# Desk globe

**What it is**
A world map on a ball that turns on a leaning axis, on its own stand. It is unlit and stands on a desk or shelf.

**Who wants it and why**
Gift buyers and people furnishing a study. They want a traditional ornament that still works: spin it, find a place, count the hours to another.

**Business**
- 10,000 a year
- Factory cost of 12 euros or less
- We make home ornaments in wood, metal and plastic. Anything else is bought in.
- Our dies have no slanting slides.
- Assembly is by hand, with no adjusting or fitting of single globes.

**Must fit**
- Our 8 inch map artwork, which covers a finished ball of 203 mm. The printer supplies flat paper.
- ISO metric threads, so that spares are easy to find

**Targets**
- Axis leans like the Earth's: 23.5 degrees, within 2
- Height 430 mm or less; base 165 mm across or less
- Mass 1.5 kg or less, for parcel post
- Turns either way under 0.3 N at the equator, and stays where it is left
- A sideways push of 2.5 N at the ball's middle, from any side, doesn't lift the base
- A hand leaning on top of the ball with 100 N does no damage
- Nothing stands over the map between 70° N and 50° S
- The user can count whole hours between two places, starting from any meridian

**Surroundings**
- Heated rooms, 30 to 70% humidity
- Must not scratch a polished desk

---

**What the lean does to the stand**

The map fixes the ball at 203 mm. With a 2 mm plastic wall and the paper it weighs about 0.29 kg, or 2.8 N. That is little; the hand is the real load. 100 N straight down through the ball's centre, on an axis leaning 25°, splits into 91 N along the axle and 42 N across it.

The familiar way to carry a globe is a half ring from pole to pole, which holds the axle at both ends. But it stands over one meridian all the way up, which the brief forbids. At a radius of 122 mm it is also some 380 mm of casting. So I hold the axle from below the south pole only, as a cantilever.

The simplest cantilever is a leaning axle set straight into a post. The ball's centre then hangs 45 mm to one side (106.5 mm × sin 25°), and the hand puts 4.5 N m into the top of the post. Instead I put a short arm between axle and post, curved round the ball. It takes the south pole out sideways, and the lean brings the ball back until its centre is 7.5 mm from the post's axis. The hand's moment there drops to 0.75 N m. The arm covers 34.5° of arc, about 73 mm, so it uses a fifth of the half ring's metal.

**Axle and arm**

The axle is 8 mm S355 bar. Where it enters the arm its foot is 7.95 mm, and the moment is 42 N × 106.5 mm = 4.5 N m, which gives 91 MPa, a quarter of yield. A 6 mm bar would also hold, but an M5 end would leave it a shoulder only 0.5 mm wide, and I need a shoulder for the finial.

The foot stands 12 mm deep in a socket in the arm's boss. A ring-shaped nut on an M5 tail draws its conical shoulder onto the socket's floor. A 3 mm cross hole holds the axle meanwhile; it ends up inside the ball.

The arm is 10.5 mm deep and 6 mm thick. Just beyond the boss the lever is 42 mm, so the hand causes about 45 MPa, a fifth of die-cast zinc's yield. I want a raised border and studs on both sides. Sand-cast brass would need hand finishing on every one, so the cost aim and 10,000 a year settle on die-cast zinc, brass-plated and lacquered. The die parts in the arm's middle plane. The axle's socket and the neck's hole lie in that plane 25° apart, and we have no slanting slide, so both places are cast solid and drilled in a jig. Ring nut and arm are drilled and tapped after casting.

**Turning and stopping**

Bought ball bearings would turn more freely, but do I need them? The thrust, 2.5 N, rubs at a radius of 5.8 mm and the side load, 1.2 N, at 4 mm. With a friction coefficient of 0.3 that makes about 6 N mm, or 0.06 N at the equator. Plain drilled holes do, and nothing has to be bought. The same friction holds the ball still if its centre of mass is up to about 5 mm off the axis.

The ball is two injection-moulded halves in high-impact polystyrene, with a stepped, cemented joint at the equator. Each has a boss 28 mm long inside its pole, bored 8.3 mm. With bearings at both poles, 0.3 mm of play gives hardly any wobble. The map is bought as twelve printed, die-cut gores. At 53 mm wide on the equator they can be rubbed wet onto the double curve.

A moulded polypropylene spacer keeps the ball 5 mm off the boss, and a second one lies under the finial. The finial, turned from brass bar, screws down on the axle's shoulder and not on the ball. The axle's length therefore sets 1 mm of end play, and nobody adjusts anything.

For the hours I use a 42 mm aluminium dish at the north pole, blanked, dished and coined with 24 ticks. It stands on the ball by its rim. Friction at 21 mm radius beats friction at the axle's 4 mm radius, so it goes round with the ball, yet a fingertip can slip it.

**Keeping it on its feet**

The base is 150 mm across, with felt out to a radius of 73 mm. In wood throughout, it would lift at about 2.3 N. Widened to the full 165 mm it reaches about 2.7 N, a thin margin for a hand sum. A marble disc of 146 × 15 mm puts 530 g low down, and at 150 mm the globe holds to 3.3 N. A plain 5 mm more marble would add some 226 g and break the mass limit. Marble is outside our trade, so a stone works supplies it finished.

Marble alone would need a deep recess for the nut, cut in stone. I put a 16 mm acacia disc under it, routed from board, and the recess goes there. The stem is acacia too, turned with its grain along the axis. It is 98 mm long, chosen by eye; a taller one would lift the ball and cost steadiness.

One M6 rod, screwed 13 mm into the arm's neck, clamps stem, marble and wood. At 1.5 N m the nut pulls about 1250 N (torque over 0.2 × 6 mm). Under a 25 mm washer that is 2.8 MPa across the disc's grain. Only 4 mm of cross-grain wood is in the clamp, but 1% of shrinkage there is 0.04 mm, about the rod's whole stretch, so a spring washer goes under the nut. The arm's neck is sunk 6 mm into the stem and glued against swivelling.

**Order of assembly**

The rod goes into the arm to a length gauge, with thread locker. Stem, marble and wooden disc slide onto it, with glue on the neck and two elastic dabs between the discs. Washers, nut and felt follow. The axle is set in and its ring nut tightened to 1 N m. Then come the lower spacer, the finished ball, dial, upper spacer and finial, at 0.5 N m.

**Check against the brief**

- Ball: 203 mm, met.
- Lean: 25°, with at most a quarter of a degree of play in the socket; met only if the drilling jig and the faces of stem and discs together add no more than another quarter.
- Height 390 mm, base 150 mm: met.
- Mass: 1.32 kg, met. Two fifths of it is marble.
- Turning force: about 0.06 N, met with room for much worse friction. Staying put depends on the ball's balance: to be tested.
- Sideways push: 13 N × 69 mm / 271 mm = 3.3 N on the arm's side, the worst; met. A careless elbow will still tip it, and marble chips if it falls.
- Hand load: axle and arm hold, at 91 and 45 MPa. The thin ball round its south pole is to be tested.
- Map in view: the dial ends at 78° N and the arm at 55° S; met.
- Hours: 24 ticks, met. They carry no numbers, so the user counts. Only its own weight and the upper spacer's hold the dial, and it rubs the varnish when slipped.
- Humidity: to be tested.
- Desk: felt underneath, and the rod ends 1 mm inside the wood; met.
- Threads: M5 and M6, met.
- Slides and fitting: no slanting slide; the rod is set to one gauge for all globes, and no globe is adjusted singly; met.
- Cost: not costed; it has to be added up against the 12 euros before release. The short zinc arm, plain bearings and single clamping rod serve it.

design.py (build123d, millimetres) builds the pieces and their assembly, and ends with product, the parts list, where each made piece names the folder of its shop programs.

FILE: design.py
"""Desk globe on a short studded arm, with a turned stem and a base of marble on wood."""

from math import cos, degrees, radians, sin, sqrt, tan

from build123d import *


# Ball
BALL_R = 101.5
LEAN = 25
BALL_OFFSET = 7.5  # of the ball's centre from the stem's axis
GORES, GORE_LATITUDE, GORE_START = 12, 85, -8  # the paper strips that carry the map
PAPER_T, SEAM_ANGLE = 0.2, 0.2
SHELL_WALL, DRAFT, BOSS_ROOT = 2, 1, 0.8
LIP_H, LIP_GAP, LIP_LEAD, REBATE_H = 3, 0.1, 0.3, 3.4  # cemented step at the equator
POLE_BOSS_D, POLE_BOSS_H, POLE_BORE = 12, 28, 8.3  # plain bearing, so long that it aims the axle at the far one
LEAD_D, LEAD_H, POLE_COUNTERSINK = 11, 3, 10.2  # lead the axle into the bore, from inside and from outside

# Axle, and what is threaded on it
M6, M6_CORE, M6_PITCH = 6, 5, 1  # ISO metric coarse
M5, M5_CORE, M5_PITCH = 5, 4.2, 0.8  # ISO metric coarse
DRILL_POINT, THREAD_MOUTH = 118, 0.2
AXLE_D, FOOT_D = 8, 7.95  # its foot stands in a socket in the arm, on a cone like the drill's point
SPIGOT_L, RELIEF_D, RELIEF_W, TIP_CHAMFER = 8.5, 3.8, 2, 0.6  # M5 for the finial
TOMMY_D, TOMMY_DROP = 3, 60  # cross hole that holds the axle while the ring nut is tightened
END_PLAY, LOOSE_HOLE = 1, 8.4
SPACER_D, SPACER_H, SPACER_EDGE = 22, 5, 0.5
SPACER_WALL, SPACER_RIB, SPACER_RIBS, POCKET_CORNER = 1.5, 0.9, 6, 0.4
DIAL_D, DIAL_T, DIAL_SLOPE, DIAL_BEND = 42, 0.8, 15, 5
HOURS, TICK_CIRCLE, TICK_L, TICK_W, TICK_DEPTH = 24, 36, 4, 0.5, 0.15
FINIAL_D, FINIAL_H, COLLAR_H, FINIAL_EDGE = 15, 21, 3.5, 0.4
THROAT_D, THROAT_COVE, BEAD_D, BEAD_Z = 8.6, 1.5, 9.8, 6.8
BELT_H, BELT_RISE = 1, 0.2  # the ridge round the finial's ball
FINIAL_TAP, FINIAL_DRILL = 11.5, 14  # depths

# Arm: an arc round the ball's centre; its angles run from the axle toward the stem
ARM_R_IN, ARM_R_OUT, ARM_T, ARM_SPAN, ARM_EDGE = 116.5, 127, 6, 34.5, 0.6
BORDER, PANEL_DEPTH, PANEL_START = 1.5, 0.8, 5
STUDS, STUD_FIRST, STUD_PITCH, STUD_D, STUD_H = 5, 7.5, 6, 4.4, 1.8
DIE_DRAFT, PANEL_DRAFT, BLEND = 3, 15, 1
BOSS_D, BOSS_BLEND = 15, 6
SOCKET_H, TAIL_HOLE = 12, 5.3  # for the axle's foot and its M5 tail
RECESS_D, RECESS_H, RECESS_CORNER = 11.5, 3.5, 0.4  # under the boss, for the ring nut's shank
NECK_D, NECK_H, FLANGE_D, FLANGE_Z, FLANGE_H = 13.3, 14, 16.5, 11.5, 3.5
NECK_SINK, NECK_TAP, NECK_DRILL = 6, 16, 18  # the neck's depth in the stem, and its M6 hole
RING_D, RING_T, RING_DROP, SHANK_D, SHANK_H, SHANK_END = 23, 4.6, 21.5, 10, 13, 1.5
RING_TAP, RING_DRILL, RING_GRIP = 10.5, 12, 8  # depths

# Stem
STEM_D, STEM_H, STEM_EDGE = 44, 98, 2
BUN_H, BUN_ROUND, WAIST_D, WAIST_Z, WAIST_COVE = 9, 6, 24, 13, 3
BELLY_D, BELLY_Z, BELLY_ROUND = 35.5, 45, 500
RIM_Z, RIM_H, RIM_EDGE = 78, 2, 1
CAP_D, CAP_Z, CAP_ROUND, CAP_FLAT_D = 38, 93, 8, 16
ROD_HOLE = 7
NECK_HOLE = 13.5

# Base
MARBLE_D, TABLE_D, LEDGE_D, VALLEY_D, CREST_D = 146, 80, 95, 101, 127
MARBLE_H, LEDGE_Z, VALLEY_Z, CREST_Z, VERGE_Z = 15, 12.5, 7.5, 12, 9.5  # heights
TABLE_EDGE, LEDGE_ROUND, VALLEY_COVE, CREST_ROUND, VERGE_ROUND = 1.5, 3, 2, 12, 6
WOOD_D, WOOD_EDGE = 150, 2
WOOD_T, COUNTERBORE_D, COUNTERBORE_H = 16, 27, 12
FELT_D, FELT_T = 146, 1.5
ROD_L, ROD_GRIP = 135, 13  # its top is screwed into the neck
WASHER_D, WASHER_HOLE, WASHER_T = 25, 6.4, 1.5  # penny washer M6
SPRING_WASHER_D, SPRING_WASHER_W, SPRING_WASHER_T, SPRING_WASHER_SPLIT = 11.8, 2.5, 1.6, 0.4  # DIN 127 B M6
NUT_AF, NUT_H = 10, 5.2  # ISO 4032 M6

# Places: up the stem from the floor, and along the axle from the ball's centre
SHELL_R = BALL_R - PAPER_T
MARBLE_Z = FELT_T + WOOD_T
STEM_Z = MARBLE_Z + MARBLE_H
ARM_Z = STEM_Z + STEM_H
ARM_R = (ARM_R_IN + ARM_R_OUT) / 2
BALL_RISE = NECK_H + sqrt(ARM_R_OUT**2 - BALL_OFFSET**2)
BOSS_TOP = -BALL_R - SPACER_H
DIAL_Z = sqrt(BALL_R**2 - DIAL_D**2 / 4) + (DIAL_D - SPACER_D) / 2 * tan(radians(DIAL_SLOPE))  # it stands on its rim, clear of the pole
SHOULDER = round(DIAL_Z + DIAL_T + SPACER_H + END_PLAY, 1)
RING_SEAT = RECESS_H - ARM_R_OUT
AXLE_FOOT = RING_SEAT - RING_GRIP
POINT_SLOPE = 1 / tan(radians(DRILL_POINT / 2))
FOOT_Z = BOSS_TOP - AXLE_FOOT  # from the axle's tip to the socket's mouth
TAIL_L = FOOT_Z - SOCKET_H - (AXLE_D - M5) / 2 * POINT_SLOPE
AXLE_L = SHOULDER + SPIGOT_L - AXLE_FOOT
BALL = Pos(BALL_OFFSET, 0, ARM_Z + BALL_RISE) * Rot(0, -LEAN, 0)  # the ball's frame: z along the axle
NECK = BALL.inverse() * Pos(0, 0, ARM_Z)  # where the neck leaves the stem, in the ball's frame
NECK_END = NECK * Pos(0, 0, -NECK_SINK)

UP = (Align.CENTER, Align.CENTER, Align.MIN)
DOWN = (Align.CENTER, Align.CENTER, Align.MAX)


def outline(*corners):
    """A closed half section of (r, z) or (r, z, corner radius)."""
    with BuildSketch() as section:
        Polygon(*[c[:2] for c in corners], align=None)
        for r, z, radius in (c for c in corners if len(c) == 3):
            fillet(section.vertices().sort_by_distance((r, z, 0))[0], radius)
    return section.sketch


def tapped_hole(d, core, tap, drill):
    """The room of a blind tapped hole, from z = 0 upward."""
    with BuildPart() as hole:
        with BuildSketch(Plane.XZ):
            add(outline((0, 0), (d / 2 + THREAD_MOUTH, 0), (d / 2, THREAD_MOUTH), (d / 2, tap), (core / 2, tap),
                        (core / 2, drill), (0, drill + core / 2 * POINT_SLOPE)))
        revolve()
    return hole.part


def make_shell(lip):
    """Half of the ball, pole up, with a lip or with the rebate for it."""
    inner, step = SHELL_R - SHELL_WALL, SHELL_R - SHELL_WALL / 2
    low, boss, bore, mouth = BALL_R - POLE_BOSS_H, POLE_BOSS_D / 2, POLE_BORE / 2, POLE_COUNTERSINK / 2
    slope = tan(radians(DRAFT))
    with BuildPart() as shell:
        with BuildSketch(Plane.XZ) as section:
            Circle(SHELL_R)
            Circle(inner, mode=Mode.SUBTRACT)
            Rectangle(BALL_R, BALL_R, align=Align.MIN, mode=Mode.INTERSECT)
            if lip:
                tip = step - LIP_GAP - LIP_H * slope
                Polygon((inner, 0), (inner + LIP_H * slope, -LIP_H), (tip - LIP_LEAD, -LIP_H), (tip, 3 * LIP_LEAD - LIP_H), (step - LIP_GAP, 0), align=None)
            else:
                Polygon((0, 0), (step, 0), (step - REBATE_H * slope, REBATE_H), (0, REBATE_H), align=None, mode=Mode.SUBTRACT)
            Polygon((0, low), (boss, low), (boss + POLE_BOSS_H * slope, BALL_R), (0, BALL_R), align=None)  # its flat end is the thrust face
            fillet(section.vertices().sort_by_distance((boss, inner, 0))[0], BOSS_ROOT)
            Polygon((0, low), (LEAD_D / 2, low), (bore, low + LEAD_H), (bore, BALL_R - mouth + bore), (mouth, BALL_R), (0, BALL_R), align=None, mode=Mode.SUBTRACT)
        revolve()
    return shell.part


def make_north_shell():
    return make_shell(lip=False)


def make_south_shell():
    return make_shell(lip=True)


def make_gore():
    """One strip of the map, from pole to pole, as it lies on the ball; its middle faces +x."""
    width, reach = 360 / GORES - SEAM_ANGLE, 2 * BALL_R
    tip = (reach * cos(radians(GORE_LATITUDE)), reach * sin(radians(GORE_LATITUDE)))
    with BuildPart() as gore:
        with BuildSketch(Plane.XZ.rotated((0, 0, -width / 2))):
            Circle(BALL_R)
            Circle(SHELL_R, mode=Mode.SUBTRACT)
            Polygon((0, 0), (tip[0], -tip[1]), (reach, 0), tip, align=None, mode=Mode.INTERSECT)
        revolve(revolution_arc=width)
    return gore.part


def make_axle():
    """A rod with a shoulder and an M5 end for the ring nut and for the finial; the length between the shoulders gives the end play."""
    r, foot, end, relief = AXLE_D / 2, FOOT_D / 2, M5 / 2, RELIEF_D / 2
    shoulder = AXLE_L - SPIGOT_L
    with BuildPart() as axle:
        with BuildSketch(Plane.XZ) as section:
            Polygon((0, 0), (end, 0), (end, TAIL_L - RELIEF_W), (relief, TAIL_L - RELIEF_W), (relief, TAIL_L), (end, TAIL_L),
                    (foot, TAIL_L + (foot - end) * POINT_SLOPE), (foot, FOOT_Z), (r, FOOT_Z + RELIEF_W), (r, shoulder), (relief, shoulder),
                    (relief, shoulder + RELIEF_W), (end, shoulder + RELIEF_W), (end, AXLE_L), (0, AXLE_L), align=None)
            chamfer([section.vertices().sort_by_distance(corner)[0] for corner in ((end, 0), (r, shoulder), (end, AXLE_L))], TIP_CHAMFER)
        revolve()
        with Locations(Plane.XZ * Pos(0, AXLE_L - TOMMY_DROP)):
            Hole(TOMMY_D / 2)
    return axle.part


def make_spacer():
    with BuildPart() as spacer:
        with BuildSketch():
            Circle(SPACER_D / 2)
        extrude(amount=SPACER_H, taper=DRAFT)
        fillet(spacer.edges().sort_by(Axis.Z)[-1], SPACER_EDGE)
        with BuildSketch():  # pockets between hub, ribs and rim
            Circle(SPACER_D / 2 - SPACER_WALL)
            Circle(LOOSE_HOLE / 2 + SPACER_WALL, mode=Mode.SUBTRACT)
            with PolarLocations(SPACER_D / 4, SPACER_RIBS):
                Rectangle(SPACER_D / 2, SPACER_RIB, mode=Mode.SUBTRACT)
        extrude(amount=SPACER_H - SPACER_WALL, taper=DRAFT, mode=Mode.SUBTRACT)
        fillet(spacer.edges().filter_by_position(Axis.Z, SPACER_WALL, SPACER_H - SPACER_WALL), POCKET_CORNER)
        with BuildSketch():
            Circle(LOOSE_HOLE / 2)
        extrude(amount=SPACER_H, taper=-DRAFT, mode=Mode.SUBTRACT)
    return spacer.part


def make_hour_dial(d=DIAL_D, hole=LOOSE_HOLE):
    """A shallow dish, flat under the spacer, with a tick for each hour."""
    flat, slope = SPACER_D / 2, tan(radians(DIAL_SLOPE))
    drop, tick_r = (d / 2 - flat) * slope, TICK_CIRCLE / 2
    with BuildPart() as dial:
        with BuildSketch(Plane.XZ):
            add(outline((hole / 2, 0), (flat, 0, DIAL_BEND), (d / 2, -drop), (d / 2, DIAL_T - drop), (flat, DIAL_T, DIAL_BEND), (hole / 2, DIAL_T)))
        revolve()
        with PolarLocations(tick_r, HOURS):
            with Locations(Pos(0, 0, DIAL_T - (tick_r - flat) * slope) * Rot(0, DIAL_SLOPE, 0)):
                Box(TICK_L, TICK_W, 2 * TICK_DEPTH, mode=Mode.SUBTRACT)
    return dial.part


def make_finial():
    r, throat, bead = FINIAL_D / 2, THROAT_D / 2, BEAD_D / 2
    ball = r - BELT_RISE
    with BuildPart() as finial:
        with BuildSketch(Plane.XZ):
            with Locations((0, FINIAL_H - ball)):
                Circle(ball)
                Polygon((ball - BELT_RISE, -BELT_H), (r, 0), (ball - BELT_RISE, BELT_H), align=None)
            Rectangle(r, FINIAL_H, align=Align.MIN, mode=Mode.INTERSECT)
            add(outline((0, 0), (r, 0, FINIAL_EDGE), (r, COLLAR_H, FINIAL_EDGE), (throat, COLLAR_H, THROAT_COVE),
                        (throat, BEAD_Z - bead + throat), (bead, BEAD_Z, FINIAL_EDGE), (bead, FINIAL_H - r), (0, FINIAL_H - r)))
        revolve()
        add(tapped_hole(M5, M5_CORE, FINIAL_TAP, FINIAL_DRILL), mode=Mode.SUBTRACT)
    return finial.part


def arm_band(inset, start):
    """The arm's side view in the ball's frame, from the angle start on, made smaller by inset on its other sides."""
    end = ARM_SPAN - degrees(inset / ARM_R)
    with BuildSketch() as band:
        Circle(ARM_R_OUT - inset)
        Circle(ARM_R_IN + inset, mode=Mode.SUBTRACT)
        Polygon((0, 0), *[(-2 * ARM_R * sin(radians(a)), -2 * ARM_R * cos(radians(a))) for a in (end, start)], align=None, mode=Mode.INTERSECT)
        fillet(band.vertices(), BLEND)
    return band.sketch


def make_arm_blank():
    """The arm without its holes and recess, round the ball's centre."""
    stud_r = (STUD_D**2 / 4 + STUD_H**2) / (2 * STUD_H)
    neck, flange = NECK_D / 2, FLANGE_D / 2
    with BuildPart() as arm:
        with BuildSketch(Plane.XZ):
            add(arm_band(0, 0))
        extrude(amount=ARM_T / 2, taper=DIE_DRAFT)
        fillet(arm.faces().sort_by(Axis.Y)[0].edges(), ARM_EDGE)
        with BuildSketch(Plane.XZ.offset(ARM_T / 2)):  # sunk panel
            add(arm_band(BORDER, PANEL_START))
        extrude(amount=-PANEL_DEPTH, taper=PANEL_DRAFT, mode=Mode.SUBTRACT)
        with Locations(Plane.XZ.offset(ARM_T / 2 - PANEL_DEPTH + STUD_H - stud_r)):
            with PolarLocations(ARM_R, STUDS, -90 - STUD_FIRST, -STUDS * STUD_PITCH):
                Sphere(stud_r)
        mirror(about=Plane.XZ)  # the far side's panel and studs
        with BuildSketch(Plane.XZ):  # boss for the axle
            add(outline((0, -ARM_R_OUT), (BOSS_D / 2, -ARM_R_OUT, BLEND), (BOSS_D / 2, BOSS_TOP, BLEND), (0, BOSS_TOP)))
        revolve()
        with BuildSketch(Plane.XY.offset(BLEND - ARM_R_OUT)) as web:  # the bar flows into the boss
            Circle(BOSS_D / 2 - ARM_EDGE / 2)
            Rectangle(BOSS_D, ARM_T - ARM_EDGE, align=(Align.MAX, Align.CENTER))
            fillet(web.vertices().group_by(Axis.X)[1], BOSS_BLEND)
            Rectangle(2 * ARM_R_IN * sin(radians(PANEL_START)), BOSS_D, mode=Mode.INTERSECT)
        extrude(amount=ARM_R_OUT - ARM_R_IN - 2 * BLEND + ARM_EDGE / 2)
        with BuildSketch(NECK * Plane.XZ.location):  # neck and flange
            add(outline((0, -NECK_SINK), (neck, -NECK_SINK, ARM_EDGE), (neck, FLANGE_Z - flange + neck, BLEND),
                        (flange, FLANGE_Z, BLEND), (flange, FLANGE_Z + FLANGE_H, BLEND), (0, NECK_H + BORDER)))
        revolve(axis=Axis(NECK))
    return arm.part


def recess():
    """The room for the ring nut's shank, from z = 0 upward."""
    with BuildPart() as room:
        with BuildSketch():
            Circle(RECESS_D / 2)
        extrude(amount=RECESS_H, taper=DIE_DRAFT)
        fillet(room.edges().sort_by(Axis.Z)[-1], RECESS_CORNER)
    return room.part


def make_arm():
    r, hole, floor = AXLE_D / 2, TAIL_HOLE / 2, BOSS_TOP - SOCKET_H
    with BuildPart() as arm:
        add(make_arm_blank())
        with BuildSketch(Plane.XZ):  # socket, seat and hole for the axle
            Polygon((0, -ARM_R_OUT), (hole, -ARM_R_OUT), (hole, floor - (r - hole) * POINT_SLOPE), (r, floor), (r, BOSS_TOP), (0, BOSS_TOP), align=None)
        revolve(mode=Mode.SUBTRACT)
        with Locations(NECK_END):
            add(tapped_hole(M6, M6_CORE, NECK_TAP, NECK_DRILL), mode=Mode.SUBTRACT)
        with Locations((0, 0, -ARM_R_OUT)):
            add(recess(), mode=Mode.SUBTRACT)
    return arm.part


def make_ring_blank():
    """The ring nut without its hole, standing on its seat."""
    with BuildPart() as ring:
        Cylinder(SHANK_D / 2, SHANK_H, align=UP)
        fillet(ring.edges().sort_by(Axis.Z)[-1], SHANK_END)
        with Locations(Plane.XZ * Pos(0, RING_DROP)):
            Torus((RING_D - RING_T) / 2, RING_T / 2)
    return ring.part


def make_ring_nut():
    with BuildPart() as ring:
        add(make_ring_blank())
        add(tapped_hole(M5, M5_CORE, RING_TAP, RING_DRILL), mode=Mode.SUBTRACT)
    return ring.part


def make_stem():
    r, bore, cap = STEM_D / 2, ROD_HOLE / 2, CAP_D / 2
    with BuildPart() as stem:
        with BuildSketch(Plane.XZ):
            add(outline((bore, 0), (r, 0, STEM_EDGE), (r, BUN_H, BUN_ROUND), (WAIST_D / 2, WAIST_Z, WAIST_COVE),
                        (BELLY_D / 2, BELLY_Z, BELLY_ROUND), (r, RIM_Z - RIM_H), (r, RIM_Z, RIM_EDGE),
                        (cap, RIM_Z), (cap, CAP_Z, CAP_ROUND), (CAP_FLAT_D / 2, STEM_H),
                        (NECK_HOLE / 2, STEM_H), (NECK_HOLE / 2, STEM_H - NECK_SINK), (bore, STEM_H - NECK_SINK)))
        revolve()
    return stem.part


def make_marble_disc():
    """A flat table, two steps down to a valley, and a broad rounded verge. Stone is turned wet, and comes finished from a stone works."""
    r, bore = MARBLE_D / 2, ROD_HOLE / 2
    with BuildPart() as marble:
        with BuildSketch(Plane.XZ):
            add(outline((bore, 0), (r, 0, BLEND), (r, VERGE_Z, VERGE_ROUND), (CREST_D / 2, CREST_Z, CREST_ROUND),
                        (VALLEY_D / 2, VALLEY_Z, VALLEY_COVE), (LEDGE_D / 2, LEDGE_Z, LEDGE_ROUND),
                        (TABLE_D / 2, LEDGE_Z), (TABLE_D / 2, MARBLE_H, TABLE_EDGE), (bore, MARBLE_H)))
        revolve()
    return marble.part


def make_wooden_disc():
    with BuildPart() as disc:
        Cylinder(WOOD_D / 2, WOOD_T, align=UP)
        fillet(disc.edges().filter_by(GeomType.CIRCLE), WOOD_EDGE)
        Hole(ROD_HOLE / 2)
        Cylinder(COUNTERBORE_D / 2, COUNTERBORE_H, align=UP, mode=Mode.SUBTRACT)
    return disc.part


def make_felt_pad():
    """It reaches to the rim, so that the globe stands on the whole base, and leaves the nut free."""
    with BuildPart() as pad:
        Cylinder(FELT_D / 2, FELT_T, align=UP)
        Hole(COUNTERBORE_D / 2)
    return pad.part


# Standard parts


def make_tie_rod():
    with BuildPart() as rod:
        Cylinder(M6 / 2, ROD_L, align=DOWN)
        chamfer(rod.edges().sort_by(Axis.Z)[0], TIP_CHAMFER)
    return rod.part


def make_large_washer():
    with BuildPart() as washer:
        Cylinder(WASHER_D / 2, WASHER_T, align=UP)
        Hole(WASHER_HOLE / 2)
    return washer.part


def make_spring_washer():
    with BuildPart() as washer:
        Cylinder(SPRING_WASHER_D / 2, SPRING_WASHER_T, align=UP)
        Hole(SPRING_WASHER_D / 2 - SPRING_WASHER_W)
        with Locations(Location((SPRING_WASHER_D / 2, 0, SPRING_WASHER_T / 2), (30, 0, 0))):  # the slanting split
            Box(SPRING_WASHER_D / 2, SPRING_WASHER_SPLIT, 4 * SPRING_WASHER_T, mode=Mode.SUBTRACT)
    return washer.part


def make_nut():
    with BuildPart() as nut:
        with BuildSketch():
            RegularPolygon(NUT_AF / 2, 6, major_radius=False)
        extrude(amount=NUT_H)
        Hole(M6 / 2)
    return nut.part


if __name__ == "__main__":
    washer_z = FELT_T + COUNTERBORE_H - WASHER_T
    spacer, gore = make_spacer(), make_gore()
    meridians = [BALL * place for place in PolarLocations(0, GORES, GORE_START)]
    assembly = Compound(children=[
        make_felt_pad(),  # Felt pad-1
        Pos(0, 0, FELT_T) * make_wooden_disc(),  # Wooden disc-1
        Pos(0, 0, MARBLE_Z) * make_marble_disc(),  # Marble disc-1
        Pos(0, 0, STEM_Z) * make_stem(),  # Stem-1
        BALL * make_arm(),  # Arm-1
        Pos(0, 0, ARM_Z - NECK_SINK + ROD_GRIP) * make_tie_rod(),  # Tie rod-1
        Pos(0, 0, washer_z) * make_large_washer(),  # Large washer-1
        Pos(0, 0, washer_z - SPRING_WASHER_T) * make_spring_washer(),  # Spring washer-1
        Pos(0, 0, washer_z - SPRING_WASHER_T - NUT_H) * make_nut(),  # Nut-1
        BALL * Pos(0, 0, AXLE_FOOT) * make_axle(),  # Axle-1
        BALL * Pos(0, 0, RING_SEAT) * Rot(180, 0, 0) * make_ring_nut(),  # Ring nut-1
        BALL * Pos(0, 0, BOSS_TOP) * spacer,  # Spacer-1
        BALL * Rot(180, 0, 0) * make_south_shell(),  # South shell-1
        BALL * make_north_shell(),  # North shell-1
        *[place * gore for place in meridians],  # Gore
        BALL * Pos(0, 0, DIAL_Z) * make_hour_dial(),  # Hour dial-1
        BALL * Pos(0, 0, DIAL_Z + DIAL_T) * spacer,  # Spacer-2
        BALL * Pos(0, 0, SHOULDER) * make_finial(),  # Finial-1
    ])

    centre, north = list(BALL.position), list(Axis(BALL).direction)
    south, down = [-v for v in north], [0, 0, -1]
    gores = [f"Gore-{n + 1}" for n in range(GORES)]
    product = {
        "name": "Desk globe",
        "yearly": 10000,

        "pieces": {
            "North shell": {"folder": "north_shell", "material": "HIPS", "finish": "black plastic"},
            "South shell": {"folder": "south_shell", "material": "HIPS", "finish": "black plastic"},
            "Gore": {"bought": f"printed and die-cut paper map gore for a {2 * BALL_R:g} mm globe, set of {GORES}",  # from a map printer; it comes flat, is rubbed on wet and varnished
                     "material": "paper", "finish": "black paint", "grams": 1.7},
            "Axle": {"folder": "axle", "material": "structural steel S355", "finish": "zinc steel", "threads": [
                {"male": True, "d": M5, "pitch": M5_PITCH, "from": [0, 0, 0], "to": [0, 0, TAIL_L - RELIEF_W]},
                {"male": True, "d": M5, "pitch": M5_PITCH, "from": [0, 0, AXLE_L], "to": [0, 0, AXLE_L - SPIGOT_L + RELIEF_W]}]},
            "Spacer": {"folder": "spacer", "material": "PP", "finish": "#cfc8cc plastic"},  # milky and half clear
            "Hour dial": {"folder": "hour_dial", "material": "aluminium 1050-H14", "finish": "aluminium"},
            "Finial": {"folder": "finial", "material": "brass C360", "finish": "brass", "threads": [
                {"male": False, "d": M5, "pitch": M5_PITCH, "from": [0, 0, 0], "to": [0, 0, FINIAL_TAP]}]},
            "Arm": {"folder": "arm", "material": "zinc", "finish": "brass", "threads": [  # the lacquer on all the brass is tinted to look old
                {"male": False, "d": M6, "pitch": M6_PITCH, "from": list(NECK_END.position), "to": list((NECK_END * Pos(0, 0, NECK_TAP)).position)}]},
            "Ring nut": {"folder": "ring_nut", "material": "zinc", "finish": "brass", "threads": [
                {"male": False, "d": M5, "pitch": M5_PITCH, "from": [0, 0, 0], "to": [0, 0, RING_TAP]}]},
            "Stem": {"folder": "stem", "material": "acacia", "finish": "acacia"},
            "Wooden disc": {"folder": "wooden_disc", "material": "acacia", "finish": "acacia"},
            "Felt pad": {"folder": "felt_pad", "material": "felt", "finish": "black felt"},
            "Marble disc": {"bought": f"turned white marble disc {MARBLE_D} x {MARBLE_H}, hole {ROD_HOLE}",  # no stock part: a stone works makes it to this drawing
                            "material": "marble", "finish": "#e9e2d2 plastic", "grams": 530},
            "Tie rod": {"bought": f"ROD M6x{ROD_L}"},
            "Large washer": {"bought": "large or penny washer M6, 25 x 1.5, zinc steel", "material": "mild steel", "finish": "zinc steel", "grams": 5.4},
            "Spring washer": {"bought": "spring lock washer M6, DIN 127 B, 6.1 x 11.8 x 1.6", "material": "zinc steel", "finish": "zinc steel", "grams": 0.9},
            "Nut": {"bought": "ISO4032 M6"},
        },
        "bodies": {"stand": [], "ball": ["South shell-1", "North shell-1", *gores], "dial": ["Hour dial-1", "Spacer-2"]},  # both spacers are loose, and go with what they lie on
        "joins": [
            ["North shell-1", "South shell-1", "glue"],  # solvent cement
            *[[name, shell, "glue"] for name in gores for shell in ("North shell-1", "South shell-1")],  # paste
            ["Arm-1", "Stem-1", "glue"],  # epoxy round the neck's bare end, against swivelling
            ["Marble disc-1", "Wooden disc-1", "glue"],  # two elastic dabs, so that the wood can move; the tie rod holds the stack
            ["Felt pad-1", "Wooden disc-1", "glue"],
        ],
        "joints": [
            {"name": "spin", "type": "hinge", "on": "stand", "moves": "ball", "at": centre, "axis": north},
            {"name": "hour", "type": "hinge", "on": "ball", "moves": "dial", "at": centre, "axis": north},  # kept by the friction of its rim, under its own weight
        ],
        "order": [
            {"put": ["Arm-1"]},
            {"put": ["Tie rod-1"], "from": down, "travel": 20},  # run in to a length gauge, with thread locker
            *[{"put": [name], "from": down, "travel": ROD_L} for name in ("Stem-1", "Marble disc-1", "Wooden disc-1")],  # the rod centres them
            *[{"put": [name], "from": down, "travel": 20} for name in ("Large washer-1", "Spring washer-1", "Nut-1")],  # 1.5 N m, with thread locker
            {"put": ["Felt pad-1"], "from": down, "travel": 10},
            {"put": ["Axle-1"], "from": north, "travel": 40},
            {"put": ["Ring nut-1"], "from": south, "travel": 15},  # draws the axle's shoulder home: 1 N m, with thread locker
            {"put": ["Spacer-1"], "from": north, "travel": AXLE_L},
            {"group": "ball", "steps": [{"put": ["South shell-1"]}, {"put": ["North shell-1"], "from": north, "travel": 20},
                                        *[{"put": [name], "from": list(place.x_axis.direction), "travel": BALL_R} for name, place in zip(gores, meridians)]]},
            {"put": ["@ball"], "from": north, "travel": AXLE_L},
            *[{"put": [name], "from": north, "travel": 25} for name in ("Hour dial-1", "Spacer-2", "Finial-1")],  # the finial seats on the axle's shoulder: 0.5 N m
        ],
        "show": [{"move": {"spin": 360}, "seconds": 3.5}, {"move": {"hour": 90}, "seconds": 1}, {"move": {"spin": 240}, "seconds": 1.5}],
        "spec": {"size": [2 * BALL_R, 2 * BALL_R, 390], "grams": 1320,
                 "loads": [{"on": "North shell-1", "newtons": 100, "way": down, "at": list(BALL.position + Vector(0, 0, BALL_R))}]},  # a hand leaning on the ball
    }
